Rehabilitation clinics need a lower-body walking exoskeleton for people who cannot stand or walk after a spinal injury or stroke. It lifts the wearer from a chair, walks them over a level indoor floor on forearm crutches, and sits them down again. A therapist walks behind, starts each action and steadies the wearer.

The clinic owns the machines and pays for repairs. Several wearers share one machine in a day, so it must refit quickly, whatever touches skin must come off for washing, and worn parts must be replaceable at a yearly service. The wearer must not carry the machine's weight. If power fails while standing, the knees must hold, and staff must then be able to free them by hand.

This is a premium product: safety and fit come before price. The maker is a medical-equipment firm with its own assembly and test rooms, and suppliers for machining, casting, moulding, sheet metal, composites, printing, electronics and sewing.

| Need | Target or limit |
|---|---|
| Yearly volume | 100 |
| Wearer | up to 100 kg |
| Machine mass | 23 kg at most |
| Hip to knee; knee to ankle | 390–470 mm; 380–440 mm |
| Hip breadth | 340–410 mm |
| Girth of thigh; trunk | 440–600 mm; 900–1,100 mm |
| Hip motion | 15° back to 120° forward |
| Knee motion | straight to 115° |
| Peak torque, each hip and knee | 83 N m |
| Ankle load, rolling over the toe | 142 N m |
| Walking speed | 0.4 m/s |
| Use per charge | 1 h |
| Overall width, widest setting | 700 mm at most |
| Therapist's upward pull on one grip | 500 N |
| Supply | 48 V, never above 60 V d.c. |

The designer's answer:

**What a 100 kg wearer asks of each leg**

Wearer and machine together are 123 kg. When they roll over a toe 118 mm ahead of the ankle, the ankle sees 123 × 9.81 × 0.118 = 142 N m, as the brief says. Hip and knee need 83 N m each. With steps of 0.45 m, 0.4 m/s gives a stride of 2.25 s. I set the drives at 183°/s. A hip swing of 46° in an eighth of the stride would average 164°/s, and its peak would come close to the drive's speed or pass it. The controller therefore spreads the swing smoothly over its whole quarter of the stride: 54° in 0.56 s peaks at π/2 × 96 = 151°/s.

**Weight to the floor, width kept beside the leg**

The frame runs down the outside of each leg to a plate under the shoe, so the machine stands on its own feet.

The obvious drive is a motor and reducer on the joint axis. A 60 mm motor with a reducer of about 30 mm would make the hips 2 × (267.5 − 20 + 90) = 675 mm wide at the widest setting. That leaves 12 mm a side for cover and sensor. I lay the motors lengthwise instead: behind the hip, and in front of the thigh strut at the knee. The pivot housings are then 40 mm thick and the widest point is the 74 mm motor cover.

**Turning a straight screw into 155° of hip**

A lengthwise motor suits a ball screw. A screw pushing a crank loses its lever at the ends: over 155° the arm falls to cos 77.5°, or 22%. I use two opposed ropes on a drum of 30 mm radius, which keeps the same lever throughout. The screw travels through the hollow rotor and a bronze crosshead stops it turning.

Each rope is an endless Vectran loop with two 2.5 mm falls. Its ends lie round pins, so nothing grips the fibre. The price is wear: the slim covers allow sheaves of only 30 mm, 12 rope diameters.

**From 0.54 N m at the motor to 83 N m at the joint**

Hip and knee share one module.

- Ratio: 2π × 30 / 2 = 94.2.
- Rated torque: 0.54 × 94.2 × 0.87 = 44 N m. The peak of 83 N m needs 1.0 N m from a motor good for 1.75.
- Rope pull: 83 / 0.03 = 2.8 kN. The knee brake holds 1.32 × 94.2 = 124 N m, or 4.1 kN, against a rope strength of 14 kN.
- The ball nut carries 7.6 kN static. The top sheave's needle bearing sees twice the rope pull, 8.3 kN under the brake, and is good for 11.
- The rope fork's stud, 6.6 mm at its relief, takes 4.1 kN at 120 MPa, so it is 42CrMo4.
- The 22 mm thigh strut sees about 90 MPa across its keyway at 83 N m; it is 7075.

The ropes are set to 1.4 kN, half the working pull, so neither goes slack at 83 N m.

**An ankle without a motor**

A driven ankle would add two more drives of roughly 2.5 kg each, and mass is already the hardest target. A 212 N/mm die spring acts on a 44 mm tail instead. It starts at 11 N m and adds about 7 N m a degree. At 15° it reaches about 117 N m, and a solid post carries the rest. A screwed plug sets the starting torque from 2 to 58 N m. A light spring holds the toes up with 3.9 N m.

At 142 N m the 25 × 3.5 mm shank tube sees 127 MPa. Its slot and pin hole lie sideways, where walking doesn't stretch it.

**One frame, many bodies**

Thigh and shank are telescopes with screw clamps; a stop screw in a slot keys each slide and ends its travel. The pelvis bars slide in a milled block under M8 screws. For getting in, each leg also swings outward on a 25 mm trunnion and turns below the hip. A sprung lever and an 8 mm plunger lock these two axes for walking.

**Made a hundred times a year**

At this volume I avoid moulds and dies.

- Most loaded joint parts are milled or turned from 7075. The drive housings are two halves, pocketed from the joint face, so each has its pin holes and pivot seat reamed in one set-up.
- Tube clamps, ankle blocks and handles are 6061.
- Back plate, spine channel and foot plates are cut from sheet.
- Slotted covers, battery shells and the handset are printed in PA12, which allows vents and bosses in any direction.
- Pads and straps are cut and sewn.

Motors, screws, brakes, bearings, sensors, cells and buckles are bought.

**Power, stopping and cables**

Two packs hold 2 × 46.8 V × 4.2 Ah = 393 Wh. Thirteen cells in series peak at 54.6 V. Sitting down feeds energy back, so above 57.7 V a 12 ohm resistor on the spine channel burns 57.7² / 12 = 277 W for a few seconds.

One contact of the stop button opens the motor supply. The other cuts the rail that feeds the bridge gates and knee brakes, so the brakes close even while the motors generate.

Each driver sits beside its motor, which leaves one main cable down each leg, plugged at the hip driver. Its lower length passes in front of the hip, and its loop outside the thigh holds spare length, which is fed past a cable tie when the thigh is reset. A thin cable runs to the foot sensors, with a plug pair at the ankle.

**Building it, and keeping it going**

Shafts, motors and ropes are built on the bench. Link, sheaves and motor go into the inner housing half, and the ropes are laid in from the open side before the outer half closes. Feet, shanks, knees and thighs join into legs, and each leg is hung under its hip drive. These go on the pelvis bars, then come cables, covers, packs and pads.

For service, a rope is changed with the outer half off and tightened at the top sheave, which takes up 14 mm. Packs slide up off their rails. Thigh and shin pads sit on hook tape.

**Against the brief**

- Volume, 100 a year: met by processes without hard tooling. Price: not costed.
- Mass, 23 kg: missed. My estimate is 26.3 kg with wires, to be weighed. It also raises the toe load to about 146 N m. Will the buyer take 26.3 kg? I know no cheap cut of that size.
- Wearer of 100 kg: to be tested. Two knees give 166 N m, which lifts the wearer's 981 N at a lever of only 169 mm, and the machine's own weight shortens that, so heavy wearers must lean forward and push on their crutches to stand. How hard they must push is to be worked out first.
- Hip to knee 370–490 mm, knee to ankle 370–450 mm, between hip pads 328–427 mm: met.
- Girths: thigh about 420–640 mm, trunk about 890–1,120 mm by strap length; to be tested on wearers.
- Hip 20° back to 135° forward, knee 0 to 130°: met.
- Peak torque, 83 N m: the drives give it by calculation, and 44 N m continuously by the motor's rating; heat under the covers is to be tested. At the brake's 124 N m the wearer's shin pushes its pad, 130 mm below the knee, with 954 N. The pad sits 90 mm beside the tube, so this twists the shin bracket by 86 N m. A friction clamp alone could slip and let the knee buckle, so a steel key of 4 × 44 mm locks each bracket to its tube. It sits 1.3 mm deep in the 2.4 mm wall, as the inner tube slides behind it, and presses on the wall with 6.0 kN / (1.17 × 40) = 130 MPa, about half of what 6061 bears before it yields. The twist goes on to the thigh tube, which the knee housing grips by friction alone, and to the telescopes' M5 stop screws. Their hold isn't calculated yet; if it falls short, the tube needs a pin and the slides stronger keys.
- Ankle, 142 N m: met by calculation; the rocker's tail sees about 120 MPa.
- Speed, 0.4 m/s: to be tested with a wearer. The smooth swing needs 151°/s of the drive's 183°/s. It brings the thigh forward later than a quick one would, so the test must also show that the toes clear the floor.
- One hour: the packs allow an average of 393 W; to be tested.
- Width: about 610 mm at the widest setting, met.
- Grip, 500 N: about 180 N on each of four M5 screws and under 40 MPa in the handle. The clinched nuts are to be tested.
- Supply: 48 V class, clamped from 57.7 V; the 60 V limit is to be tested under braking.
- Power failure: each knee's brake holds 124 N m, which carries wearer and machine, 1,239 N, on one leg while the knee is within 100 mm of their line of weight. The gait drawn for the model's show doesn't keep to that: just after heel strike it stands on one leg with the knee about 160 mm ahead of the hip. The real gait must keep the standing knee straighter, which is to be checked, or the knees need stronger brakes. A sprung knob frees the brake by hand; the keyed shin brackets pass that torque to the wearer's shins. The hips go free, so crutches and therapist must steady the trunk. A folding hip can still throw the wearer, so the therapist must keep hold of a handle whenever the wearer stands; whether that stops the fold is to be tested with a dummy. If it doesn't, the hips need brakes like the knees', for which their motor modules have room.
- Shared use and service: refitting time is to be tested. Washing needs a kit that isn't in the model yet: thigh, shin and hip pads come off, but the back cover is sewn to riveted tabs and the shin straps are riveted on, so these, the sacral pad and the trunk's straps are wiped in place and must not touch skin. Each machine must therefore come with washable vests, which reach from the neck to below the sacral pad, and calf sleeves, a fresh set for every wearer of the day. They must be knitted without seams, as a crease can wound skin that feels nothing. Rope life is to be tested, and the ropes are changed yearly. The lives of ball screws, bearings and bushes remain to be calculated, to settle what else that service renews. A knee rope that breaks drops the wearer despite the brake, so a rig must first show that ropes outlast a year's strides with margin.
- Indoor use: met for dry floors. Lapped covers and grommets would not stand hosing.

**Before release**

Every open sum must be done, every open test passed, the ropes' included, the washing kit added and the mass agreed with the buyer before the model that follows is released.

design.py (build123d, millimetres) builds the pieces and their assembly, and ends with product, the parts list, where each made piece names the folder of its shop programs. Part 1 of 5:

FILE: design.py
import math
from collections import defaultdict, namedtuple
from contextlib import contextmanager
from functools import cache

from build123d import *


# Leg pieces are drawn for the right leg: x forward, y up, z outward. Back pieces: x to the wearer's right, y up, z rearward.
# A corner (x, y, r) is rounded; a turned profile runs in (radius, z); a bend is (angle, inner radius).

Coil = namedtuple("Coil", "wire outer active_coils free_length")

# Skeleton
THIGH, SHANK, ANKLE_HEIGHT = 430, 410, 120
HIP_Y, KNEE_INSET, SHANK_TILT, STRUT_X, BACK_X = 220, 30, 4.6, -10, -148
HIP_RANGE, KNEE_RANGE, ANKLE_RANGE = (-20, 135), (0, 130), (-10, 15)
ABDUCTION_RANGE, ROTATION_RANGE = (-2, 22), (-5, 30)
WIDTH_RANGE, THIGH_TRAVEL, SHANK_TRAVEL = (-2, 47.5), 60, 40

LEAN, RIGHT_POSE, LEFT_TOE_UP = 3, (-12, 7.5, 14.5), 2

# Motor module, along z from its foot, the return rope toward +x
MOTOR_D, MOTOR_H, MOTOR_FLATS = 69, 60, 56
STATOR_D, STATOR_BORE, STATOR_Z, STATOR_H = 50, 37, 24, 26
ROTOR_D, ROTOR_BORE, ROTOR_Z, ROTOR_H = 36, 30, 27.5, 16
THRUST_BEARING, THRUST_Z = (25, 37, 7), 5  # 71805, a pair
TOP_BEARING, TOP_BEARING_Z = (20, 32, 7), 58  # 6804
CAP_H, LEG_H, HEAD_H, HEAD_EAR, CAP_STEP, CAP_STEP_D = 6, 19, 7, 15.5, 1.5, 56.6
CAP_TOP = MOTOR_H + CAP_H
HEAD_Z = CAP_TOP + LEG_H
RETAINER_THREAD, NUT_THREAD, PILOT_D = 40, 20, 36  # M40 x 1, M20 x 1
TIE_HOLES, TIE_D = [(x, y) for x in (-29.3, 29.3) for y in (-11, 11)], 4.3
BRAKE_D, BRAKE_H, BRAKE_PCD, ENCODER_PCD = 56, 14.5, 50, 40
BRAKE_ANGLES, ENCODER_ANGLES, COVER_ANGLES = (0, 120, 240), (60, 300), (42, 138, 222, 318)
RELEASE_Z, RELEASE_AT, RELEASE_TURN, RELEASE_R = 10.5, 48, 20, 34.3  # the ring that opens the brake by hand, worked from behind the cover
HUB_D, HUB_FLATS, SHAFT_TOP = 18, 16, 80
NOTCH_W, NOTCH_Z, COVER_SCREW_Z = 14, 46, 7.5
MOTOR_WAIST = WAIST_D, WAIST_LOW, WAIST_HIGH = 54, 12, 54
MOTOR_NECK = NECK_D, _, NECK_HIGH = 44, WAIST_LOW, 18
MOTOR_PROFILE = [(20.4, 0), (34.2, 0), (34.5, 0.3), (34.5, WAIST_LOW), (NECK_D / 2, WAIST_LOW), (NECK_D / 2, NECK_HIGH), (WAIST_D / 2, NECK_HIGH), (WAIST_D / 2, WAIST_HIGH),
                 (34.5, WAIST_HIGH), (34.5, 59.7), (34.2, MOTOR_H), (25.5, MOTOR_H), (25, 59.5), (25, STATOR_Z), (23, STATOR_Z), (23, 21), (16.5, 21), (16.5, 19), (18.5, 19), (18.5, 6.5),
                 (19, 6), (20.3, 6), (20.3, 4), (20, 4), (20, 0.4)]
CAP_PROFILE = [(16.4, -2), (24.56, -2), (24.96, -1.6), (24.96, 0), (34.5, 0), (34.5, CAP_H - CAP_STEP), (CAP_STEP_D / 2 - 0.04, CAP_H - CAP_STEP), (CAP_STEP_D / 2 - 0.04, CAP_H - 0.5),
               (CAP_STEP_D / 2 - 0.54, CAP_H), (14.5, CAP_H), (14.5, 5), (16, 5), (16, -1.6)]
SHAFT_PROFILE = [(10.4, 5.5), (12.1, 5.5), (12.5, 5.9), (12.5, 19), (14, 19), (14, 25), (16, 25), (16, ROTOR_Z), (14.98, ROTOR_Z), (14.98, 43.5), (14.48, 44), (11.5, 44), (11.5, 52),
                 (10, 52), (10, 65.6), (9.6, CAP_TOP), (8.98, CAP_TOP), (8.98, 79.5), (8.48, SHAFT_TOP), (6.5, SHAFT_TOP), (6.5, 43), (9.5, 40), (9.5, 16), (10.3, 16), (10.3, 14), (10, 14), (10, 5.9)]
RETAINER_PROFILE = [(15.5, -3), (17.55, -3), (17.95, -2.6), (17.95, 0.2), (19.4, 0.2), (20, 0.8), (20, 4.4), (19.4, THRUST_Z), (15.5, THRUST_Z)]
SCREW_D, LEAD, SCREW_LENGTH, SCREW_Z = 12, 2, 111, -15
NUT_D, NUT_H, NUT_NOSE = 28, 18, 8
CROSSHEAD, TANG = (14, 35.8, 7), (10, 10, 3.1)
STUD_D, STUD_L, STUD_HOLE, STUD_RELIEF = 8, 11, 13, (6.6, -2, 0)  # M8 x 1
FORK_D, FORK_H, FORK_SLOT, FORK_FLOOR, FORK_PIN, FORK_PIN_Z = 12.4, 13.3, 4, 1.8, 6, 7.5
FORK_PROFILE = [(0, -STUD_L), (3.3, -STUD_L), (STUD_D / 2, 0.7 - STUD_L), (STUD_D / 2, STUD_RELIEF[1]), (STUD_RELIEF[0] / 2, STUD_RELIEF[1]), (STUD_RELIEF[0] / 2, 0), (FORK_D / 2, 0),
                (FORK_D / 2, FORK_H - 2), (FORK_D / 2 - 2, FORK_H), (0, FORK_H)]
SCREW_HOME, OVERRUN = {"hip": -20, "knee": -22}, 2  # the joint angle at which a screw would stand at SCREW_Z; the hard stops lie this far beyond the range
ROPE_D, GROOVE_W = 2.5, 5.4  # a rope is an endless loop, its two falls side by side
SHEAVE_R, SHEAVE_W, NEEDLE_W, TOP_SHEAVE_Z, SHEAVE_PIN, KNEE_GROOVE = 15, 12, 10, 125, 10, 2.2
ROPE_WAY, TAKE_UP, JACK_Y = 7, (-1, 6), 11  # the top sheave's travel takes up 14 mm of rope
PIN_SEAT = SHEAVE_PIN - 0.02  # reamed under size for a pressed pin
COVER_D, COVER_SKIRT, WALL, HIP_DOME, KNEE_DOME = 74, 16, 2, (152, 20), (160, 35)  # a dome: height, radius; the hip's is raised over rope fork and take-up
SKIRT_SCREWS, LEAD_WAY = [(-21.5, -6), (21.5, -6)], 22
VENT_Z, VENT_PITCH, VENT_H, VENTS = 20, 9, 3, 10
NOSE = [(30, 0), (47, 0), (47, 44, 6), (34, 66), (30, 66)]

# Driven pivot, alike at hip and knee
DRUM_R, DRUM_W, CHEEK_T, HUB_R, NECK_W, NECK_L, TONGUE_TOP = 30, 12, 5, 33, 34, 72, -46
JOURNAL_D, PIVOT_SEAT, GROOVE_Z = 18, 20, (DRUM_W - GROOVE_W) / 2
PIVOT_BUSH = (JOURNAL_D, PIVOT_SEAT, 26, 7, 0.9)  # bore, outside, flange, length, flange thickness
DRUM_PCD, DRUM_SCREWS, DRUM_DOWEL = 35, (70, 240), (0, -22)
ANCHOR_R, ANCHOR_D, ANCHOR_SEAT, ANCHOR_ANGLES = 23, 8, 7.97, {1: 32, -1: 148}  # the pins of the anticlockwise and the clockwise rope
DOWEL_D, LINK_SLIP, LINK_POSITION = 6, 0.02, 0.02  # cheeks and hip bracket are reamed over size, a close slip fit on their m6 pins
LINK_HOLE, ANCHOR_HOLE = DOWEL_D + LINK_SLIP, ANCHOR_D + LINK_SLIP
EYE_POCKET = [(40, 7.5), (15.5, 7.5, 7.5), (15.5, -25.2, 10), (-12, -34), (40, -40)]  # x through the pin: room for the rope's bight, and a round ramp up to its lane
TONGUE_HOLES, TONGUE_DOWELS = [(5, -53), (-5, -66), (-5, -53), (5, -66)], [(-11.5, -59.5), (11.5, -59.5)]

# Drive housings: two halves, pocketed from the joint face to these depths
HALF, LANE, EAR, POCKET, EDGE = 20, 6.5, 12, 18, 2
PIN_SLIP, PIN_POSITION = 0.03, 0.025  # dowels and sheave pins are pressed in the inner half; the outer is reamed over size and slips on
HIP_MOTOR, HIP_SHEAVES = (-125, 93), [(-110, -38), (-80, 45)]
UNDERSIDE, HIP_GUARD_T, HIP_GUARD_SCREWS = 11.65, 2, [(x, y) for x in (51, 115) for y in (-12, 12)]  # the underside follows the lower rope at this slope
HIP_SCREWS, HIP_DOWELS = [(-145, -40), (-82, 76), (-47, 44), (-60, -10)], [(-151, -22), (-62, 67)]
BRACKET_SCREWS, BRACKET_DOWELS = [(-150, y) for y in (68, 34, 0)], [(-152, y) for y in (58, 10)]
HIP_LANE = [(-137, 82), (-137, -56, 4), (-126, -56), (-126, -70), (-20, -50), (0, 34.5), (-57, 34.5, 4), (-61, 54, 6), (-76, 66, 10), (-91.5, 66), (-91.5, 100), (-98.5, 100), (-98.5, 82)]
HIP_POCKETS = [[(-115, -28, 4), (-100, -28, 6), (-100, -50, 4), (-50, -39.7, 4), (-50, -31, 4), (-38, -28, 4), (-38, 34.5, 4), (-91.5, 34.5, 4), (-91.5, 74, 4), (-107.5, 74, 4), (-107.5, 5, 3.5),
                (-115, 5, 4)],
               [(-156, 16, 4), (-135, 16, 4), (-135, 27, 4), (-156, 27, 4)], [(-156, 41, 4), (-135, 41, 4), (-135, 52, 4), (-156, 52, 4)], [(-137, -56, 4), (-120, -54, 4), (-120, -17, 4), (-137, -17, 4)],
               [(-40, 37, 3.2), (-10, 37, 3.2), (-40, 51, 3.2)]]
KNEE_LEAN, KNEE_MOTOR, KNEE_SHEAVE, KNEE_EAR_R, TUBE_FOOT = 8, (DRUM_R, 200), (-15, 52), 27, 160
KNEE_SCREWS, KNEE_DOWELS = [(-56.5, 184), (-53.5, 164), (-11, 171.5), (67, 176), (61, 58), (12, 48)], [(13, 172), (47, 44)]
KNEE_LANE = [(-33.5, 20), (-33.5, 74), (-4, 74), (-4, 206), (4, 206), (4, 20)]
KNEE_POCKETS = [[(-33.5, 63, 4), (-4, 63, 6), (-4, 40, 3.5), (4, 40, 3.5), (4, 55, 5), (23, 55, 4), (23, 77, 4), (12, 77, 4), (12, 87, 4),
                 (20, 87, 4), (20, 129, 4), (12, 129, 4), (12, 139, 4), (20, 139, 4), (20, 165, 4), (-14, 165, 4), (-14, 150), (-43.5, 150, 4)],
                [(26, 31, 4), (37, 31), (37, 18, 3.2), (57, 37.5, 3.2), (40, 37.5, 4), (40, 51, 6), (54, 51, 4), (54, 65, 6), (69, 65, 4), (70, 150, 20), (73, 169, 4), (60, 169, 5), (60, 181, 4), (40, 181, 4), (40, 87, 4), (26, 87, 4)]]
SENSOR_HOLES = [(-18, 0), (18, 0)]
KNEE_SEAM, SEAM_W, SEAM_DEEP = (-30, 52, 32), 1.6, 0.4  # from x, to x, at y

# Motor drivers and their covers
DRIVER, DRIVER_HOLES, BOARD_T, TRAY_T = (100, 44), [(x, y) for x in (-26, 26) for y in (-16, 16)], 1.6, 4
HIP_DRIVER, KNEE_DRIVER, LID_H = (-86, 29), (1, 108), 20
HIP_LID = [(-160, 76.5, 4), (-160, -6, 12), (-40, -6, 6), (-14, 8, 4), (-14, 43, 2), (-40, 54.8, 10), (-61, 76.5, 6)]
HIP_LID_SCREWS, HIP_GROMMETS = [(-72, 60), (-138, 0), (-60, -0.5)], [(-159, HIP_DRIVER[1], 180), (-15, HIP_DRIVER[1], 0)]
KNEE_LID = [(-25, 183.5, 6), (-25, 30, 6), (27, 30, 2), (27, 152, 10), (44, 170, 6), (44, 183.5, 3)]
KNEE_LID_SCREWS, KNEE_GROMMET, FOOT_WIRE_ANGLE = [(-18.5, 177), (-18, 37)], (26, 41, 0), -140
GROMMET_W, GROMMET_Z, MOUNT_H, CONDUIT_D, FOOT_WIRE_D, SENSOR_BOSS_D, HIP_PAD = 14, 9, 3.6, 10, 2.7, 47, (100, 14)

# Swivel, thigh and cuff
SWIVEL_TOP, SWIVEL_H, SWIVEL_REAR = -83, 28, -20  # at full extension the block stays 25 mm from the hip housing
BUSH = (22, 25, 32, 10, 1.5)  # bore, outside, flange, length, flange thickness
SWIVEL_Y, STOP_R, STOP_ANGLE, STOP_SEAT = SWIVEL_TOP - SWIVEL_H - BUSH[4], 20, 35, 5.97
LOCK_R, LOCK_GAP, LOCK_PIN, LOCK_SEAT, LIP_H = 28, 0.5, 8, 8.03, 17  # the plunger, in a lip of the swivel block, enters the round end of the cuff arm
PLUNGER_L = KNEE_INSET + DRUM_W / 2 + CHEEK_T - LOCK_R - LOCK_GAP
STRUT_D, STRUT_PROFILE = 22, [(0, -178.5), (9.97, -178.5), (10.97, -177.5), (10.97, 30.6), (10.47, 31.1), (0, 31.1)]
CROSS_PIN_Z, WASHER_PROFILE = -6, [(3.3, 0), (14, 0), (14, 3), (3.3, 3)]
THIGH_TUBE, KEY_SLOT = (28, 2.9), 5.2
THIGH_TUBE_L, COLLAR_WALL, COLLAR_BOSS, COLLAR_H, COLLAR_SOCKET, STOP_Z = 64, 3.5, 6.5, 36, 16, 28
LUG_X, LUG_W, SLIT, COLLAR_SCREWS, LEAD_IN = -22, 18, 1.5, (9, 27), 1
CUFF_R, CUFF_FLAT, CUFF_W, CUFF_TILT, CUFF_AT, CUFF_LAYERS = 70, 44, 56, 15, (102, -67), (3, 3, 6, 1)  # layers: strap, shell, pad, lining
CUFF_SCREWS, CUFF_BOSS, LAP = [(x, y) for x in (-11, 11) for y in (-7, 7)], 14, 3.5  # LAP: how far a strap's tail lies over the turn beneath
ARM_W, ARM_T, ARM_PLATE, NUT_PLATE = 36, 12, 7.5, (36, 28, 2.5)

# Shank and shin cuff, along the tube from the knee
OUTER_TUBE, INNER_TUBE = (30, 2.4), (25, 3.5)
SHANK_TUBE_TOP, SHANK_TUBE_L, SPIGOT_L, SPIGOT_PIN = 84, 181, 30, 16
INNER_TUBE_TOP, ROCKER_NECK = 165, 30
SHANK_RUN = SHANK / math.cos(math.radians(SHANK_TILT))
INNER_TUBE_L = SHANK_RUN - ROCKER_NECK - INNER_TUBE_TOP
GUARD_R, GUARD_SCREW_Y = 45, -77.5
SHIN_Z, SHIN_CENTRE, SHIN_R, SHIN_H, SHIN_STRAP, SHIN_SCREWS = 130, (-12, 90), 63, 150, (50, 43), (-6, 6)
SHIN_SEAM, SHIN_ARM = 58, [(8, -15), (66, 18, 60), (66, 106, 5), (51, 106, 3), (51, 40, 45), (-7, 16)]
SHIN_POCKET, SHIN_T, SHIN_RIVETS = [(25.2, -0.7, 5.1), (53, 15, 30), (61, 40, 5.1), (48.5, 44, 5.1), (36, 29, 30), (15.5, 21, 5.1)], 2.5, (-12, 12)
SHIN_KEY, SHIN_KEY_SEAT, SHIN_KEY_Z = (4, 44, 2.5), 13.7, -12  # width, length, height; its seat leaves 1.1 mm of the tube's wall. The brake's 86 N m of twist give 130 MPa

# Ankle, sized for 142 N m: wearer and robot rolling over the toe
ANKLE_W, ROCKER_T, ROCKER_R, ROCKER_SLOT, SOCKET_D, SOCKET_L, SOCKET_FOOT = 40, 16.9, 18, (-27, 30, 20), 32, 45, 22  # the slot: from, to, width
ANKLE_BUSH = (20, 23, 30, 10, 1.5)  # one in each cheek: 100 N m of roll give 25 of their 140 MPa
ANKLE_PIN, ROCKER_SEAT = 19.95, 19.92  # with its hard coat, the pin runs in the ISO 3547 bushes; the rocker is bored under size to grip it
NOSE_X, TAIL, NOSE_D, SHUTTLE_L, SHUTTLE_BORE, SPRING_BORE, ANKLE_BACK, ANKLE_FRONT = 4, 44, 21, 26, 31, 32.5, -84, 55
ROCKER_TAIL = [(-14, -8), (-3.4, -26.5), (-3.4, -TAIL), (9.4, -TAIL), (9.4, -25.5), (16, -4)]
ANKLE_OUTLINE = [(-56, -110), (44, -110), (ANKLE_FRONT, -66, 20), (ANKLE_FRONT, -14, 2), (24, -14, 4), (20, 20, 19), (-28, 20, 10), (-66, -20, 8.5), (ANKLE_BACK, -20, 3),
                 (ANKLE_BACK, -66, 6)]
ANKLE_POCKETS = [[(-42, -106, 5), (28, -106, 5), (28, -90, 3), (44, -90, 5), (51, -62.5, 5), (-80, -63.5, 5), (-63, -90, 5), (-42, -90, 3)],
                 [(-66, -25, 4.2), (-30, -25, 4.2), (-30, 13, 4.2)]]
ANKLE_FLOOR = ANKLE_W / 2 - 2  # of the pockets
ANKLE_BOLTS, LEDGE_Y, STRAP_SCREWS = [(x, y) for x in (-49, 35) for y in (-11, 11)], -14, [(41, y) for y in (-10, 10)]
PLUG_THREAD, PLUG_L, PLUG_TRAVEL, PLUG_LOCK, FOLLOWER_T, POST_D = 34, 10, (-1, 5), (-78, -20), 3, 10  # M34 x 1.5
TOE_LIFT_SPRING, TOE_LIFT_FITTED = Coil(2.5, 30, 5, 57), 34  # 3.8 N/mm: 3.9 N m hold the toes up in swing; 220 to 590 MPa from stop to stop
DIE_SPRING, DIE_FITTED = (16, 32), 62.8  # ISO 10243, 64 long, 212 N/mm: 11 N m to start, 7 N m a degree, 20 % of its length at the stop
SHOULDER_X, FRONT_SEAT = NOSE_X - SHUTTLE_L / 2, NOSE_X + SHUTTLE_L / 2 + TOE_LIFT_FITTED
REAR_SEAT = SHOULDER_X - FOLLOWER_T - DIE_FITTED
PLUG_THREAD_END = REAR_SEAT + PLUG_TRAVEL[1] + 2.3
ANKLE_PIN_PROFILE = [(0, -20.3), (9.5, -20.3), (ANKLE_PIN / 2, -19.3), (ANKLE_PIN / 2, 20.3), (13, 20.3), (13, 21.8), (12, 22.8), (0, 22.8)]

# Foot: x forward from the ankle, y inward, z up from the floor
SOLE_T, FOOT_PLATE_T, FOOTBED_T, TREAD_T, TOE_X, TOE_SPRING, TOE_R = 4, 6, 6, 1.5, 118, 8, 90
PLATE_TOP = SOLE_T + FOOT_PLATE_T
FOREFOOT = [(100, 22, 20), (205, 22, 56), (205, 140, 56), (95, 140, 100), (45, 132, 100)]
FOOT_OUTLINE = [(-90, 124, 30), (-90, 40, 18), (-68, 32, 8), (-64, -20, 10), (52, -20, 14), *FOREFOOT]
TREAD_OUTLINE = [(-56, 125, 4), (-56, 34, 4), (76, 34, 20), *FOREFOOT]
FOOT_Y, HEEL_X, HEEL_T, HEEL_RIVETS, FLAP_X, FLAP_RIVETS, FLAP_TABS = 81, -58, 3, (-14, 14), 39, (-22, 22), (103, 59)
FOOT_WINDOWS = [(136, 180, 48), (136, 192, 70), (136, 192, 92), (136, 180, 114), (-54, -4, 113), (-2, 68, FOOT_Y), (-36, 22, 0)]  # from x, to x, at y
INSTEP_BAR, FLAP_R = 70.5, 40

# Back unit
PLATE_T, CHANNEL_T, CHANNEL_W, CHANNEL_H, CHANNEL_Y = 2, 3, 84, 38, (135, 560)
BACK_PLATE = [(70, -38, 12), (100, 40, 20), (100, 150, 30), (128, 190, 20), (128, 400, 120), (94, 490, 100), (94, 606, 16), (32, 606, 10), (24, 585, 6)]
EDGE_BREAK = 0.3  # on the back plate's outline, windows and strap slots
BACK_PAD = [(100, 62, 10), (128, 185, 60), (140, 350, 200), (92, 480, 150), (88, 580, 14)]
PAD_T, PAD_ROUND = 16, 8
CHANNEL_RIVETS = [(x, y) for x in (-20, 20) for y in (200, 357, 545)]
PELVIS_W, PELVIS_Y, BAR_Y, BAR_Z, BAR_T, TONGUE_Y = 190, (48, 132), (55, 125), 29, 16, 190
PELVIS_SCREWS, WIDTH_SCREWS = [(x, y) for x in (-50, 50) for y in (54, 126)], [(78, 72), (78, 108)]
PELVIS_POCKET = [(44, 51, 4), (44, 60, 4), (56, 60, 4), (56, 51, 4), (92, 51, 4), (92, 65, 4), (71, 65, 6), (71, 79, 6), (92, 79, 4), (92, 101, 4), (71, 101, 6), (71, 115, 6), (92, 115, 4),
                 (92, 129, 4), (56, 129, 4), (56, 120, 4), (44, 120, 4), (44, 129, 4), (24, 129, 4), (24, 186, 6)]
FLANGE_SCREWS, FLANGE_WIRE, CASE_SCREWS, LUMBAR_SCREWS = [(143, 19), (183, 19)], (200, 20), [(250, 22), (470, 22)], [(222, 22)]
ABDUCTION_AT, STUB_R, BOSS_R, BOSS_T, LEVER_X, LEVER_T, LEVER_LIFT = (HIP_Y, 105), 45, 20, 33, 174, 5.8, 15
LOCK_SPRING, LOCK_SPRING_AT, LOCK_FITTED = Coil(1.25, 9.5, 8, 30), (16, 13), 22  # 5.5 N/mm: 8 N at the lever's tip, 12 N when lifted
BAR_OUTLINE = [(4, 55, 3), (156, 55, 10), (164, 47, 6), (251, 47, 10), (251, 125, 28), (4, 125, 3)]
BRACKET_X, STUB_IN = BACK_X - BAR_Z + BUSH[4], 13
TRUNNION_BUSH, TRUNNION_L, TRUNNION_WASHER = (25, 28, 35, 10, BUSH[4]), BOSS_T + 2 * BUSH[4] + 0.1, [(3.3, 0), (17, 0), (17, 3), (3.3, 3)]
LEVER = [(-10, -9, 6), (56, -6, 6), (74, 2, 10), (88, 2, 4), (88, 11, 4), (30, 13, 40), (-10, 13, 8)]
HANDLE_T, HANDLE_SCREWS, CROSSBAR_D, CROSSBARS = 14, [(y, z) for y in (396, 547) for z in (18, 30)], 16, [(396, 90), (549, 90)]
HANDLE = [(385, 10, 5), (407, 10, 5), (407, 82, 8), (470, 88, 300), (536, 70, 8), (536, 10, 5), (558, 10, 5), (566, 84, 14), (552, 106, 8), (532, 94, 12), (470, 107, 250), (385, 101, 10)]
CASE_W, CASE_Z, CASE_Y, LUMBAR_W, LUMBAR_FOOT = 92, 50, (230, 565), 100, -36
LUMBAR_SIDE = [(LUMBAR_FOOT, 0), (CASE_Y[0], 0), (CASE_Y[0], CASE_Z), (140, 66, 60), (20, 66, 60), (LUMBAR_FOOT, 48, 14)]
WING_X, WING_SIDE = 158, [(28, 0), (148, 0), (144, 62, 14), (90, 72, 120), (32, 62, 14)]
WING_SCREWS, BRIDGE_SCREWS, TRUNK_X, TRUNK_Y = [(-30, -26), (30, -26)], [(0, 51.3), (0, 128.7)], 18, -5
STOP_BUTTON, POWER_BUTTON, BUTTON_WALL, CORD_SOCKET, TURRET_D, TURRET_Z = (0, 520), (0, 478), 4, (-20, 25), 36, 96
RESISTOR_AT, RESISTOR, RESISTOR_HOLES = (12, 498), (16, 50), [(10.7, -19.85), (-10.7, 19.85)]  # an HS50 case
CORD_TIE, CUT_OUT_AT, CUT_OUT_L = (-26, 490), (-4, 504), 16
POWER_BOARD, POWER_Y, POWER_HOLES = (70, 120), 285, [(x, y) for x in (-26, 26) for y in (-38, 54)]
CONTROL_BOARD, CONTROL_Y, CONTROL_HOLES, STANDOFF_H = (68, 80), 412, [(x, y) for x in (-26, 26) for y in (-34, 34)], 10
PACK = [(60, 216, 8), (172, 216, 45), (186, 540, 9), (60, 540, 8)]
PACK_Z, PACK_EDGE, PACK_WALL, PACK_RIBS = (3, 13, 42), 6, 2.2, (290, 355, 420, 505)
PACK_SCREWS = [(70, 530), (175, 530), (70, 380), (169, 380), (70, 226), (148, 235)]
RAIL_X, RAIL_TOP, SHELF_Y, DOCK_SCREWS, LATCH_Y, DOCK_PLUG = 96, 470, 184, (240, 340, 440), 512, (100, 24)
RAIL_LEAD, RAIL_FLARE = 15, 3  # the rail's tip and the slot's mouth both taper, and find each other from 6 mm off
CELL, CELL_PITCH, CELLS, CELL_X, CELL_Y = (21, 70), 21.5, 13, 80, 242  # 21700
HANDSET, HANDSET_Y, HANDSET_Z, HANDSET_BOARD = (62, 112), 294, (52.3, 60, 70), (52, 88)
HANDSET_HOLES, KEYS, SCREEN = [(x, y) for x in (-22, 22) for y in (-39, 39)], [(0, -22), (-13, -22), (13, -22), (0, -9), (0, -35)], (36, 26, 19)
SWITCH_H, KEY_GAP = 2.5, 0.4  # a PTS810 switch, and the air over it at rest

# Sockets on the boards, and their pins
DRIVER_SOCKETS = {"J1": (-43.3, -4.4), "J2": (42.5, 0), "J3": (-42.6, 12.7), "J4": (-40, -17), "J5": (39, 16), "J6": (-27.5, 4), "J7": (29, 7.5)}
POWER_SOCKETS = {"J1": (12, -53), "J2": (-12, -53), "J3": (25.3, -20), "J4": (-24, -20), "J5": (-14, 47), "J6": (14, 47), "J7": (0, 56), "J8": (-24, 32), "J9": (1, 38)}
CONTROL_SOCKETS, HANDSET_SOCKETS = {"J1": (0, -36), "J2": (-14, 36)}, {"J1": (0, 34), "J2": (-2, 19)}
BUS_PINS, PHASES, BRAKE_PINS = ["+48V", "GND", "CANH", "SAFE", "+48V", "GND", "CANL", "GND"], ["U", "V", "W"], ["SAFE", "BRAKE"]
ENCODER_PINS, ANGLE_PINS, FOOT_PINS = ["+3V3", "GND", "SCK", "MISO", "MOSI", "CS"], ["+3V3", "GND", "SCL", "SDA"], ["+3V3", "HEEL", "TOE"]
STOP_PINS, KEY_PINS, RESISTOR_PINS, CUT_OUT_PINS = ["STOP_A", "STOP_B", "ARMED", "SAFE"], ["KEY_A", "KEY_B"], ["BUS_FUSED", "BURN"], ["ENABLE", "PERMIT"]
LINK_PINS, CORD_PINS = ["+5V", "GND", "ENABLE", "V_SAFE", "V_BATT", "V_BUS", "V_BURN", "CANH", "CANL"], ["+5V", "GND", "DOWN", "UP"]

# Harness of straps
WRAP_W, WRAP_T, WRAP_X, WRAP_YS, WRAP_RUN = 80, 4, 62, (104, 192), (16, (90, 65), 76, (90, 85), 57)
STRAP_X, STRAP_W, STRAP_T, STRAP_Y, STRAP_SWEEP, WEBBING, WEBBING_T = 66, 60, 5, 545, 46, 25, 1.5
ANCHOR_YS, ANCHOR_L, LIFTER_RIVET, WEBBING_CLAMP = (235, 290), 28, (STRAP_X, 568), (18, 20, 2)
BUCKLE_BAR, BAR_PITCH, TAB_L, LAY = 3, 9, 38, 0.1  # LAY: between two layers of webbing
SWEEP_RUN, END_PATCH, SIDE_BAR, LIFTER_BAR, CHEST_AT = (24, 92), (24, 48), 122, 1, 78  # along the straights of the shoulder strap
CHEST_END, CHEST_BAR, CHEST_BUCKLE, CHEST_TAIL, BINDING = STRAP_X + 8, 6, 26, 260, 5
BELT_W, BELT_X, BELT_END, BELT_BEND, BELT_TAIL, BUCKLE_L, BUCKLE_FLOOR = 50, 80, 15, 17, 50, 40, 2
BELT_RIVETS, LOOP_RIVET = [(BELT_X, y + way * 15) for y in WRAP_YS for way in (-1, 1)], (40, 597)
STRAP_RUN = (40, (45, 40), 60, (135, 70), 100, (46, 90), 125)

CUT, KEEP = Mode.SUBTRACT, Mode.INTERSECT
UP = Plane((0, 0, 0), x_dir=(1, 0, 0), z_dir=(0, 1, 0))  # sketches in (x, -z), heights in y
TAP_PITCH = {2.5: 0.45, 3: 0.5, 4: 0.7, 5: 0.8, 6: 1, 8: 1.25, 12: 1.75, PLUG_THREAD: 1.5}
Sheet = namedtuple("Sheet", "blank thickness bends")


# Sketch and feature helpers

def sin(degrees):
    return math.sin(math.radians(degrees))


def cos(degrees):
    return math.cos(math.radians(degrees))


def polar(radius, angle, centre=(0, 0)):
    return centre[0] + radius * cos(angle), centre[1] + radius * sin(angle)


def bolt_circle(diameter, angles, centre=(0, 0)):
    return [polar(diameter / 2, a, centre) for a in angles]


def both_sides(corners):
    return [*corners, *((-c[0], *c[1:]) for c in reversed(corners))]


def outline(corners):
    """The face inside the corners."""
    points, bits = [Vector(c[0], c[1]) for c in corners], []
    for k, (corner, p) in enumerate(zip(corners, points)):
        if len(corner) < 3 or not corner[2]:
            bits.append((p, None, p))
            continue
        a, b = (points[k - 1] - p).normalized(), (points[(k + 1) % len(points)] - p).normalized()
        half = math.acos(a.dot(b)) / 2
        reach = corner[2] / math.tan(half)
        bits.append((p + a * reach, p + (a + b).normalized() * (corner[2] / math.sin(half) - corner[2]), p + b * reach))
    edges = []
    for (start, middle, end), (onward, _, _) in zip(bits, bits[1:] + bits[:1]):
        if middle is not None:
            edges.append(Edge.make_three_point_arc(start, middle, end))
        if (onward - end).length > 1e-6:
            edges.append(Edge.make_line(end, onward))
    return Face(Wire(edges))


def inset(corners, by):
    """The same corners, moved inward."""
    points, moved = [Vector(c[0], c[1]) for c in corners], []
    turn = math.copysign(1, sum(a.cross(b).Z for a, b in zip(points, points[1:] + points[:1])))
    for k, (corner, p) in enumerate(zip(corners, points)):
        a, b = (p - points[k - 1]).normalized(), (points[(k + 1) % len(points)] - p).normalized()
        q = p + Vector(0, 0, turn).cross(a + b) * (by / (1 + a.dot(b)))
        moved.append((q.X, q.Y, max(corner[2] - by * turn * math.copysign(1, a.cross(b).Z), 0) if len(corner) > 2 and corner[2] else 0))
    return moved


def around(radius, before, after):
    """Corners that lead anticlockwise round the origin, on tangents from the corner before to the one after."""
    first, last = (math.degrees(math.atan2(p[1], p[0]) + way * math.acos(radius / math.hypot(*p[:2]))) for p, way in ((before, 1), (after, -1)))
    step = (last - first) % 360 / 3
    return [before, *((*polar(radius / cos(step / 2), first + step * (k + 0.5)), radius) for k in range(3)), after]


def rect(x0, x1, y0, y1, r=0):
    return outline([(x0, y0, r), (x1, y0, r), (x1, y1, r), (x0, y1, r)])


def panel(width, height, r=0, at=(0, 0)):
    return rect(at[0] - width / 2, at[0] + width / 2, at[1] - height / 2, at[1] + height / 2, r)


def disc(diameter, at=(0, 0)):
    return Face(Wire.make_circle(diameter / 2, Plane((at[0], at[1], 0))))


def discs(diameter, points):
    return [disc(diameter, p) for p in points]


def arc_slot(centre, radius, first, last, width):
    rim = [[polar(radius + side * width / 2, a, centre) for a in (first, (first + last) / 2, last)] for side in (1, -1)]
    tips = [polar(width / 2, a + turn, polar(radius, a, centre)) for a, turn in ((first, -90), (last, 90))]
    arcs = (rim[0], (rim[0][2], tips[1], rim[1][2]), rim[1][::-1], (rim[1][0], tips[0], rim[0][0]))
    return Face(Wire([Edge.make_three_point_arc(*a) for a in arcs]))


def slab(sketch, low, high, mode=Mode.ADD, on=Plane.XY):
    """Extrudes one sketch or several between two heights over a plane."""
    faces = [on.offset(min(low, high)) * f for s in (sketch if isinstance(sketch, list) else [sketch]) for f in s.faces()]
    extrude(faces, amount=abs(high - low), dir=on.z_dir, mode=mode)


def turned(profile, mode=Mode.ADD):
    revolve(Plane.XZ * outline(profile), Axis.Z, mode=mode)


def stepped_holes(points, steps, mouth, end, on):
    """Holes from the height mouth toward end; steps are (diameter, depth)."""
    way = math.copysign(1, end - mouth)
    section = outline([(0, mouth), *((d / 2, mouth + way * deep) for d, deep in steps), (0, mouth + way * steps[-1][1])])
    tool = Solid.revolve(Plane.XZ * section, 360, Axis.Z)
    add([on.location * Pos(*p) * tool for p in points], mode=CUT)


def drilled(points, diameter, mouth, end, on=Plane.XY):
    slab(discs(diameter, points), mouth, end, CUT, on)


def seated(points, diameter, mouth, end, on=Plane.XY, lead=0.4):
    """Fitted holes with a lead-in; with a wide lead, countersunk holes."""
    stepped_holes(points, [(diameter + 2 * lead, 0), (diameter, lead), (diameter, abs(end - mouth))], mouth, end, on)


def tap_drill(size):
    return round(size - TAP_PITCH[size] + 0.001, 2 if size < 3 else 1)


def tapped(points, size, mouth, end, on=Plane.XY):
    """Blind threads, drilled two pitches deeper."""
    deep = abs(end - mouth)
    stepped_holes(points, [(size, 0), (size, deep), (tap_drill(size), deep), (tap_drill(size), deep + 2 * TAP_PITCH[size])], mouth, end, on)


def rim(builder, axis=Axis.Z, end=-1):
    return builder.faces().sort_by(axis)[end].outer_wire().edges()


def k_factor(thickness, radius):
    return 0.38 if radius <= thickness else 0.43 if radius <= 3 * thickness else 0.5


def allowance(thickness, angle, radius):
    return math.radians(abs(angle)) * (radius + k_factor(thickness, radius) * thickness)


def unrolled(thickness, *run):
    """The flat length of a run of straights and bends, and each bend as (start, angle, radius)."""
    x, bends = 0, []
    for bit in run:
        if isinstance(bit, tuple):
            bends.append((x, *bit))
        x += allowance(thickness, *bit) if isinstance(bit, tuple) else bit
    return x, bends


def after_bends(thickness, bends):
    """Where the flat beyond these bends comes to lie."""
    place = Location()
    for start, angle, radius in bends:
        height = thickness + radius if angle > 0 else -radius
        place = place * Pos(start, 0, height) * Rot(0, -angle, 0) * Pos(-start - allowance(thickness, angle, radius), 0, -height)
    return place


def folded(sheet):
    """A blank bent about lines along y: flats are extruded, bends revolved."""
    blank, t, bends = sheet
    box = blank.bounding_box()
    with BuildPart() as p:
        x = box.min.X
        for k, (start, angle, radius) in enumerate([*bends, (box.max.X, 0, 0)]):
            place = after_bends(t, bends[:k])
            if start - x > 0.001:
                slab(blank & rect(x, start, box.min.Y - 1, box.max.Y + 1), 0, t, on=Plane(place))
            x = start + allowance(t, angle, radius)
            if angle:
                hinge = Axis((start, 0, t + radius if angle > 0 else -radius), (0, -angle, 0)).located(place)
                for strip in (blank & rect(start + 0.01, x - 0.01, box.min.Y - 1, box.max.Y + 1)).faces():
                    across = strip.bounding_box()
                    revolve(place * (Plane.YZ.offset(start) * rect(across.min.Y, across.max.Y, 0, t)), hinge, abs(angle))
    return p.part


def band(width, thickness, *run, corner=0, holes=(), hole=4.5):
    length, bends = unrolled(thickness, *run)
    blank = rect(0, length, -width / 2, width / 2, corner)
    return Sheet(blank - discs(hole, holes) if holes else blank, thickness, bends)


def jog(by, angle=35, radius=2):
    """Two bends that shift webbing toward its upper face."""
    way = math.copysign(1, by)
    return (way * angle, radius), (abs(by) - (2 * radius + WEBBING_T) * (1 - cos(angle))) / sin(angle), (-way * angle, radius)


def reeved(way=1):
    """Webbing that turns round a buckle's bar and comes down on itself."""
    return (way * 180, BUCKLE_BAR / 2), WEBBING_T, *jog(way * (BUCKLE_BAR - LAY))


def left(part):
    return mirror(part, Plane.XZ)


def ring(bore, outside, low, high):
    with BuildPart() as p:
        slab(disc(outside), low, high)
        drilled([(0, 0)], bore, low, high)
    return p.part


# Standard parts; every screw into metal is set with thread locker, and those that are set by hand have a nylon patch

def hexagon(across):
    return outline(bolt_circle(across / cos(30), range(0, 360, 60)))


@cache
def make_cap_screw(size, length):
    head, key = {2.5: (4.5, 2), 3: (5.5, 2.5), 4: (7, 3), 5: (8.5, 4), 6: (10, 5), 8: (13, 6)}[size]
    with BuildPart() as p:
        turned([(0, -length), (0.4 * size, -length), (size / 2, 0.1 * size - length), (size / 2, 0), (head / 2, 0), (head / 2, 0.9 * size), (head / 2 - 0.1 * size, size), (0, size)])
        slab(hexagon(key), 0.45 * size, size, CUT)
    return p.part


@cache
def make_button_screw(size, length):
    head, key = {3: (5.7, 2), 4: (7.6, 2.5), 5: (9.5, 3), 6: (10.5, 4)}[size]
    with BuildPart() as p:
        turned([(0, -length), (0.4 * size, -length), (size / 2, 0.1 * size - length), (size / 2, 0), (head / 2, 0), (head / 2, 0.1 * size), (0.4 * head, 0.35 * size), (0.62 * key, 0.55 * size),
                (0, 0.55 * size)])
        slab(hexagon(key), 0.2 * size, size, CUT)
    return p.part


def make_sunk_screw(size, length):
    with BuildPart() as p:
        turned([(0, -length), (0.4 * size, -length), (size / 2, 0.1 * size - length), (size / 2, -0.62 * size), (1.12 * size, 0), (0, 0)])
        slab(hexagon(2 * size / 3), -0.4 * size, 0, CUT)
    return p.part


def make_set_screw(size, length):
    with BuildPart() as p:
        turned([(0, -length), (0.4 * size, -length), (size / 2, 0.1 * size - length), (size / 2, 0), (0, 0)])
        slab(hexagon(size / 2), -0.6 * size, 0, CUT)
    return p.part


def make_hex_screw(size, length):
    with BuildPart() as p:
        turned([(0, -length), (0.4 * size, -length), (size / 2, 0.1 * size - length), (size / 2, 0), (0, 0)])
        slab(hexagon(1.6 * size), 0, 0.7 * size)
    return p.part


def make_tapping_screw(length):
    with BuildPart() as p:
        turned([(0, -length), (0.3, -length), (1.45, 2.3 - length), (1.45, 0), (2.75, 0), (2.75, 1.4), (1.8, 2.4), (0, 2.4)])
        slab([panel(3, 0.7), panel(0.7, 3)], 1.1, 2.4, CUT)
    return p.part


def make_dowel(diameter, length):
    r, tip = diameter / 2, diameter / 10
    with BuildPart() as p:
        turned([(0, 0), (r - tip, 0), (r, tip), (r, length - tip), (r - tip, length), (0, length)])
    return p.part


def make_rivet(grip):
    with BuildPart() as p:
        turned([(0, -grip - 2.4), (2.2, -grip - 1.7), (3.5, -grip), (2, -grip), (2, 0), (3.5, 0), (2.2, 1.7), (0, 2.4)])
    return p.part


def make_clinch_nut(size):
    shank, body, high = {3: (2.1, 3.15, 1.5), 5: (3.2, 4.35, 2)}[size]
    with BuildPart() as p:
        turned([(size / 2, -0.9), (shank, -0.9), (shank, 0), (body, 0), (body, high), (size / 2, high)])
    return p.part


def make_inner_ring(bore, outside, width):
    return ring(bore, bore + 0.32 * (outside - bore), 0, width)


def make_outer_ring(bore, outside, width):
    return ring(bore + 0.36 * (outside - bore), outside, 0, width)


def make_flanged_bush(size, edge=0.2):
    bore, outside, flange, length, thick = size
    tight = outside / 2 + 0.02
    with BuildPart() as p:
        turned([(bore / 2, -length), (tight, -length), (tight, 0), (flange / 2, 0), (flange / 2, thick), (bore / 2 + edge, thick), (bore / 2, thick - edge)])
    return p.part


def make_shoulder_screw():
    with BuildPart() as p:
        turned([(0, -9.5), (3, -9.5), (3, 0), (3.98, 0), (3.98, 6), (6.5, 6), (6.5, 11.5), (0, 11.5)])
        slab(hexagon(4), 8.2, 11.5, CUT)
    return p.part


def make_plunger_body():
    with BuildPart() as p:
        slab(disc(12), -PLUNGER_L, 0)
        slab(hexagon(14), 0, 8)
        drilled([(0, 0)], LOCK_PIN + 0.02, -PLUNGER_L, 8)
    return p.part


def make_plunger_pin():
    r, tip = LOCK_PIN / 2 - 0.015, -PLUNGER_L - LOCK_PIN
    with BuildPart() as p:
        turned([(0, tip), (r - 0.5, tip), (r, tip + 0.5), (r, 8), (6.5, 8), (7.5, 12), (11, 14), (11, 19, 3), (0, 19)])
    return p.part


def buckle_bars(places):
    slab(discs(BUCKLE_BAR - 0.04, [(x, WEBBING_T + BUCKLE_BAR / 2) for x in places]), -WEBBING / 2 - 1, WEBBING / 2 + 1, on=Plane.XZ)


def make_buckle():
    """A ladder lock on z = 0: the strap comes under its lip from -x and turns round the bar at the origin; its tab holds the other bar."""
    with BuildPart() as p:
        slab(rect(-17, BAR_PITCH + 4, -WEBBING / 2 - 4, WEBBING / 2 + 4, 3), 0, 7)
        chamfer(rim(p), 1)
        slab(rect(-9, 20, -WEBBING / 2 - 0.5, WEBBING / 2 + 0.5), 0, 7, CUT)
        slab(panel(40, WEBBING + 1), 0, 2 * WEBBING_T + LAY, CUT)
        buckle_bars((0, BAR_PITCH))
    return p.part


def make_chest_buckle():
    """A side-release buckle, closed, with a bar at each end; the one at the origin adjusts."""
    with BuildPart() as p:
        slab(rect(-4, CHEST_BUCKLE + 4, -WEBBING / 2 - 4, WEBBING / 2 + 4, 3), 0, 9)
        chamfer(rim(p), 1)
        slab([panel(9, WEBBING + 1, 0, (x, 0)) for x in (0, CHEST_BUCKLE)], 0, 9, CUT)
        slab([*discs(14, [(CHEST_BUCKLE / 2 + 2, way * 18) for way in (-1, 1)]), panel(0.5, 40, 0, (8, 0))], 7, 9, CUT)  # the two catches, and the seam of its halves
        buckle_bars((0, CHEST_BUCKLE))
    return p.part


def make_cam_buckle():
    """Sewn on one belt; the other runs through it along x."""
    with BuildPart() as p:
        slab(panel(BUCKLE_L, BELT_W + 10, 4), 0, 9)
        chamfer(rim(p), 1.5)
        slab(rect(-10, BUCKLE_L / 2 + 4, 3 - BELT_W / 2, BELT_W / 2 - 3, 5), 7, 10.5)
        slab(panel(BUCKLE_L, BELT_W + 1), BUCKLE_FLOOR, BUCKLE_FLOOR + WEBBING_T, CUT)
    return p.part


def make_pull_ring():
    with BuildPart() as p:
        corners = [(0, -18, 4), (30, -18, 17.9), (30, 18, 17.9), (0, 18, 4)]
        slab(outline(corners) - outline(inset(corners, 3.5)), 0, 3.5)
    return p.part


def make_rail_slider():
    """Rides on a strap's rail, along y, and holds the chest strap's end."""
    with BuildPart() as p:
        slab(panel(18, WEBBING + 6, 3), 0, 7)
        chamfer(rim(p), 1)
        slab(panel(9.4, 2 * WEBBING), 0, 3, CUT)
        slab(rect(-8.2, 10, -WEBBING / 2 - 0.2, WEBBING / 2 + 0.2), 0, 3 + WEBBING_T, CUT)
    return p.part


def make_tie_mount():
    """The cable lies along x."""
    with BuildPart() as p:
        slab(panel(12.5, 12.5, 1.5), 0, 1.2)
        slab(panel(8, 5), 1.2, MOUNT_H)
        slab(panel(4, 6), 1.2, MOUNT_H - 1, CUT)
    return p.part


def make_ring_grommet():
    """Lines the hole for a pack's leads"""
    r = GROMMET_W / 2
    with BuildPart() as p:
        turned([(r - 1, -1), (r + 1, -1), (r + 1, 0), (r, 0), (r, CHANNEL_T), (r + 1, CHANNEL_T), (r + 1, CHANNEL_T + 1), (r - 1, CHANNEL_T + 1)])
    return p.part


def make_grommet():
    """Slides into a notch in a cover's wall; the cable runs along x."""
    with BuildPart() as p:
        slab(panel(WALL, GROMMET_W), 0, LID_H - 4)
        slab([panel(1.5, GROMMET_W + 3, 0, (x * (WALL + 1.5) / 2, 0)) for x in (-1, 1)], 0, LID_H - 4)
        drilled([(0, GROMMET_Z)], CONDUIT_D, -4, 4, Plane.YZ)
    return p.part


# Motor module

def rope_way(low, high):
    """Open to the side, so that the return rope is laid in whole."""
    slab(rect(2 * SHEAVE_R - 2.5, MOTOR_D, -ROPE_WAY / 2, ROPE_WAY / 2, 3.1), low, high, CUT)


def motor_flats(low, high):
    slab([panel(MOTOR_D, 10, 0, (0, side * (MOTOR_FLATS / 2 + 5))) for side in (-1, 1)], low, high, CUT)
    drilled(TIE_HOLES, TIE_D, low, high)
    rope_way(low, high)


def make_motor_housing():
    with BuildPart() as p:
        turned(MOTOR_PROFILE)
        motor_flats(0, MOTOR_H)
        slab(panel(NOTCH_W, MOTOR_D), NOTCH_Z, MOTOR_H, CUT)  # the leads leave on either side
        for angle in COVER_ANGLES:
            tapped([(0, COVER_SCREW_Z)], 3, MOTOR_D / 2, MOTOR_D / 2 - 7, Plane.YZ.rotated((0, 0, angle)))
    return p.part


def make_motor_cap():
    with BuildPart() as p:
        turned(CAP_PROFILE)
        motor_flats(0, CAP_H)
        drilled(bolt_circle(BRAKE_PCD, BRAKE_ANGLES), 3, -2, CAP_H)
        drilled(bolt_circle(ENCODER_PCD, ENCODER_ANGLES), 2.5, -2, CAP_H)
    return p.part


def make_rotor_shaft():
    with BuildPart() as p:
        turned(SHAFT_PROFILE)
        slab([panel(HUB_D, 4, 0, (0, side * (HUB_FLATS / 2 + 1.97))) for side in (-1, 1)], CAP_TOP + 2, SHAFT_TOP, CUT)  # flats for the brake hub
    return p.part


def make_bearing_retainer():
    with BuildPart() as p:
        turned(RETAINER_PROFILE)
        slab(panel(RETAINER_THREAD, 6), -3, -0.5, CUT)  # spanner slots
    return p.part


def make_sheave_head():
    """Its four legs centre on the step of the motor cap."""
    low, high = (TOP_SHEAVE_Z - HEAD_Z + move + way * SHEAVE_PIN / 2 for move, way in zip(TAKE_UP, (-1, 1)))
    foot, top, slot = -LEG_H - CAP_STEP, high + 3, SHEAVE_PIN / 2 + 0.05
    with BuildPart() as p:
        slab(disc(MOTOR_D) & panel(2 * MOTOR_D, 34), foot, HEAD_H)
        slab([disc(CAP_STEP_D), panel(2 * MOTOR_D, 12)], foot, 0, CUT)
        slab([rect(SHEAVE_R - 8, SHEAVE_R + 8, side * LANE, side * HEAD_EAR) for side in (-1, 1)], HEAD_H, top)
        drilled([(0, 0), (-17, 0)], FORK_D + 0.6, 0, HEAD_H)
        drilled(TIE_HOLES, TIE_D, foot, HEAD_H)
        rope_way(0, HEAD_H)
        slab(rect(SHEAVE_R - slot, SHEAVE_R + slot, low, high, 4.1), HEAD_EAR, -HEAD_EAR, CUT, Plane.XZ)
        drilled([(SHEAVE_R, side * JACK_Y) for side in (-1, 1)], 6.5, top, low - 0.5)
    return p.part


def make_take_up_pin():
    """Two set screws in it stand on the floors of the head's slots and raise the top sheave, which tightens both ropes."""
    with BuildPart() as p:
        slab(disc(SHEAVE_PIN), 0, 2 * HEAD_EAR + 1)
        drilled([(0, HEAD_EAR + 0.5 + side * JACK_Y) for side in (-1, 1)], 6, -SHEAVE_PIN, SHEAVE_PIN, Plane.XZ)
    return p.part


def rope_groove(pitch_radius, outside, z):
    floor, half = pitch_radius - ROPE_D / 2, GROOVE_W / 2
    return [(outside, z - half), (floor, z - half, ROPE_D / 2), (floor, z + half, ROPE_D / 2), (outside, z + half)]


def sheave_profile(groove=0):
    return [(7.4, -6), (16.1, -6), (16.5, -5.6), *rope_groove(SHEAVE_R, 16.5, groove), (16.5, 5.6), (16.1, 6), (7.4, 6), (6.98, 5.6), (6.98, -5.6)]  # 14 R6 for an HN1010


def make_sheave(groove=0):
    with BuildPart() as p:
        turned(sheave_profile(groove))
    return p.part

def make_crosshead():
    """Keyed on the screw's tang, it keeps the screw from turning."""
    with BuildPart() as p:
        slab(panel(CROSSHEAD[0] - 0.1, CROSSHEAD[1], 2.5), -CROSSHEAD[2], 0)
        chamfer(rim(p), 0.5)
        chamfer(rim(p, end=0), EDGE)
        slab(panel(*TANG), -CROSSHEAD[2], 0, CUT)
    return p.part


def make_ball_screw():
    """Bought with machined ends: a tang below, and an M8 x 1 hole for a rope fork at each end."""
    with BuildPart() as p:
        slab(disc(SCREW_D), 0, SCREW_LENGTH)
        slab(panel(TANG[0] - 0.08, TANG[1] - 0.08, TANG[2]), 0.3 - CROSSHEAD[2], 0)
        chamfer(rim(p, end=0), 0.5)
        drilled([(0, 0)], STUD_D, -CROSSHEAD[2], STUD_HOLE - CROSSHEAD[2])
        drilled([(0, 0)], STUD_D, SCREW_LENGTH, SCREW_LENGTH - STUD_HOLE)
    return p.part


def make_rope_fork():
    """A rope's bight lies round the pin in its slot, so that nothing grips the fibre. The brake's 4.1 kN give 120 MPa in the stud."""
    with BuildPart() as p:
        turned(FORK_PROFILE)
        slab(panel(FORK_SLOT, 2 * FORK_D), FORK_FLOOR, FORK_H, CUT)
        drilled([(0, FORK_PIN_Z)], STOP_SEAT, -FORK_D, FORK_D, Plane.YZ)
    return p.part


def make_ball_nut():
    with BuildPart() as p:
        slab(disc(NUT_D), -NUT_H, 0)
        slab(disc(NUT_THREAD), 0, NUT_NOSE)
        slab([panel(NUT_D, 4, 0, (0, y)) for y in (-14, 14)], -NUT_H, -10, CUT)
        drilled([(0, 0)], SCREW_D + 0.1, -NUT_H, NUT_NOSE)
    return p.part


def make_stator():
    r = STATOR_D / 2 - 0.02
    with BuildPart() as p:
        turned([(STATOR_BORE / 2, 0), (r, 0), (r, 19), (23, 19), (23, 23), (21, 23), (21, STATOR_H), (STATOR_BORE / 2, STATOR_H)])
    return p.part


def make_encoder_head():
    with BuildPart() as p:
        slab(disc(44) - disc(29.5), -2, 0)
        drilled(bolt_circle(ENCODER_PCD, ENCODER_ANGLES), 2.7, -2, 0)
    return p.part


def make_brake():
    with BuildPart() as p:
        turned([(13, 0), (BRAKE_D / 2, 0), (BRAKE_D / 2, 9), (BRAKE_D / 2 - 0.6, 9), (BRAKE_D / 2 - 0.6, 12), (BRAKE_D / 2, 12), (BRAKE_D / 2, BRAKE_H), (13, BRAKE_H)])
        drilled(bolt_circle(BRAKE_PCD, BRAKE_ANGLES), 3.4, 0, BRAKE_H)
    return p.part


def make_brake_hub():
    with BuildPart() as p:
        slab(disc(25), 2, BRAKE_H)
        slab(disc(HUB_D) & panel(2 * HUB_D, HUB_FLATS), 2, BRAKE_H, CUT)
    return p.part


def make_brake_release():
    """Turned against its own spring, it lifts the brake's armature on ball ramps."""
    with BuildPart() as p:
        slab([disc(BRAKE_D + 0.2), rect(0, RELEASE_R, -3.5, 3.5)], -1.4, 1.4)
        drilled([(0, 0)], BRAKE_D - 1.1, -2, 2)
        slab(rect(BRAKE_D / 2 + 0.2, RELEASE_R, -3.5, 3.5), -3.5, 3.5)
        drilled([(0, 0)], 4, RELEASE_R - 5.6, RELEASE_R, Plane.YZ)
    return p.part


def make_release_knob():
    with BuildPart() as p:
        turned([(0, -5), (2, -5), (2, 0), (2.5, 0), (2.5, 4), (5, 4), (5, 11, 2), (0, 11)])
    return p.part


def motor_cover(top, dome):
    r, heights = COVER_D / 2, [VENT_Z + k * VENT_PITCH for k in range(VENTS)]
    with BuildPart() as p:
        slab(outline(NOSE), -HALF + 1, HALF - 1, on=Plane.XZ)
        slab(outline([(28, -19), (40, -19, 3), (47, -11, 3), (47, 11, 3), (40, 19, 3), (28, 19)]), 0, top, KEEP)
        slab(outline([(x + 0.8, *rest) for x, *rest in NOSE]), -7, 7, on=Plane.XZ)  # a raised strip down the nose
        for wall, sunk, mode in ((0, -0.3, Mode.ADD), (WALL, 0.2, CUT)):  # the posts between the vents lie a little below the ribs
            ribs = [(r - wall + step, z + rise) for z in heights for step, rise in ((0, 0), (sunk, 0), (sunk, VENT_H), (0, VENT_H))]
            turned([(0, 0), (r - wall, 0), *ribs, (r - wall, top - wall, dome - wall), (0, top - wall)], mode)
        slab(outline([(28, -16), (39, -16), (45, -9.5), (45, 9.5), (39, 16), (28, 16)]), 0, 42, CUT)
        banks = [outline([polar(r - 6, a), polar(r + 8, a), polar(r + 8, b), polar(r - 6, b)]) for a, b in ((36, 82), (98, 156), (204, 262), (278, 324))]
        upper = [outline([polar(r - 6, a), polar(r + 8, a), polar(r + 8, b), polar(r - 6, b)]) for a, b in ((18, 82), (98, 156), (204, 262), (278, 342))]
        extrude([Pos(0, 0, z) * bank for z in heights for bank in (upper if z > NOSE[-1][1] - 2 else banks)], amount=VENT_H, dir=(0, 0, 1), mode=CUT)
        for angle in COVER_ANGLES[1:3]:
            side = Plane.YZ.rotated((0, 0, angle))
            slab(disc(8, (0, COVER_SCREW_Z)), MOTOR_D / 2, r + 0.2, on=side)
            drilled([(0, COVER_SCREW_Z)], 3.4, MOTOR_D / 2, r + 1, side)
        drilled([(0, 0)], MOTOR_D + 0.5, 0, VENT_Z - 2)
    return p.part


def make_motor_skirt():
    """Rounds off the motor's overhang beside the drive housing, on +y; the leads pass through its foot."""
    r = COVER_D / 2
    with BuildPart() as passage:
        turned([(0, -COVER_SKIRT), (r - 5.5, -COVER_SKIRT), (r - 1.5, -6, 24), (r - 1.5, 0), (0, 0)])
        slab(panel(LEAD_WAY, COVER_D), -COVER_SKIRT, 0, KEEP)
    with BuildPart() as p:
        turned([(0, -COVER_SKIRT), (r - 4, -COVER_SKIRT), (r, -6, 25), (r, 0), (0, 0)])
        slab(rect(-r, r, HALF, r + 1), -COVER_SKIRT, 0, KEEP)
        add(passage.part, mode=CUT)
        stepped_holes([(x, -z) for x, z in SKIRT_SCREWS], [(6.4, 0), (6.4, r - HALF - 3.5), (3.4, r - HALF - 3.5), (3.4, r - HALF)], r, 0, UP)
    return p.part


def make_hip_motor_cover():
    with BuildPart() as p:
        add(motor_cover(*HIP_DOME))
        slab(rect(-COVER_D, -30, -13.2, 13.2), 0, ABDUCTION_AT[1] + HALF - HIP_MOTOR[1] + 0.5, CUT)  # the hip bracket closes this notch
    return p.part


def make_knee_motor_cover():
    first, last, z = RELEASE_AT - 4.3, RELEASE_AT + RELEASE_TURN + 4.3, CAP_TOP + RELEASE_Z
    with BuildPart() as p:
        add(motor_cover(*KNEE_DOME))
        slab([outline([(0, 0), polar(COVER_D, 180 + way * first), polar(COVER_D, 180 + way * last)]) for way in (-1, 1)], z - 3, z + 3, CUT)  # for the release knob of either leg
    return p.part


# Driven pivots

def drum_profile():
    face, journal, floor, rib = DRUM_W / 2, JOURNAL_D / 2 - 0.03, DRUM_R - ROPE_D / 2, DRUM_W / 2 - GROOVE_W
    half = [(32, rib - 0.3), (31.7, rib), (floor + 0.6, rib), (floor, rib + 0.6), (floor, face), (journal, face), (journal, 18), (journal - 1, 19), (3.05, 19), (3.05, 16), (0, 16)]
    return [*((c[0], -c[1], *c[2:]) for c in reversed(half)), *half]


def anchor_pins():
    return [polar(ANCHOR_R, angle) for angle in ANCHOR_ANGLES.values()]


def make_rope_drum():
    """Each rope has a lane of its own between the rib and a cheek, and its bight lies round a pin that both cheeks carry."""
    with BuildPart() as p:
        turned(drum_profile())
        for side in (Location(), Rot(0, 180, 0)):
            slab(outline(EYE_POCKET), GROOVE_Z - GROOVE_W / 2, DRUM_W / 2, CUT, Plane(side * Rot(0, 0, ANCHOR_ANGLES[1])))
        drilled(both_sides(bolt_circle(DRUM_PCD, DRUM_SCREWS)), 5, -DRUM_W / 2, DRUM_W / 2)
        drilled(anchor_pins(), ANCHOR_SEAT, -DRUM_W / 2, DRUM_W / 2)  # tight here, a slip fit in the cheeks, which lead the pin in
        seated([DRUM_DOWEL], 6, DRUM_W / 2, -DRUM_W / 2)
    return p.part


def make_link_cheek():
    x, screws = NECK_W / 2, bolt_circle(DRUM_PCD, DRUM_SCREWS) + TONGUE_HOLES[:2]
    with BuildPart() as p:
        slab([disc(2 * HUB_R), rect(-x, x, -NECK_L, 0)], 0, CHEEK_T)
        fillet(p.edges().filter_by(Axis.Z).filter_by_position(Axis.Y, -HUB_R, -x), 8)
        seated([(0, 0)], JOURNAL_D, 0, CHEEK_T, lead=0.6)
        seated([DRUM_DOWEL, *TONGUE_DOWELS], LINK_HOLE, 0, CHEEK_T)
        seated(anchor_pins(), ANCHOR_HOLE, 0, CHEEK_T)
        stepped_holes(screws, [(10, 0), (10, 3), (5.5, 3), (5.5, CHEEK_T)], CHEEK_T, 0, Plane.XY)
    return p.part


def make_pivot_cap():
    with BuildPart() as p:
        turned([(0, 0), (8.5, 0), (8.5, -0.8), (PIVOT_SEAT / 2 - 0.05, -0.8), (PIVOT_SEAT / 2 - 0.05, 0), (16, 0), (16, 1.2), (14.5, 2.5), (9, 2.5), (8.5, 1.8), (0, 1.8)])
    return p.part


def make_sensor_magnet():
    with BuildPart() as p:
        slab(disc(6), 0, 3)
    return p.part


def make_joint_sensor():
    with BuildPart() as p:
        slab([disc(27), panel(42, 7, 3)], 0, 2)
        slab(disc(18), 2, 5)
        drilled(SENSOR_HOLES, 2.7, 0, 2)
    return p.part


def screw_drop(kind, angle):
    """How far the ball screw stands below its highest place."""
    return math.radians(angle - SCREW_HOME[kind]) * DRUM_R


def pin_hole(pin, way):
    """The reamed size for a pin in the outer (1) or inner (-1) housing half."""
    return round(pin + PIN_SLIP * (way > 0), 2)
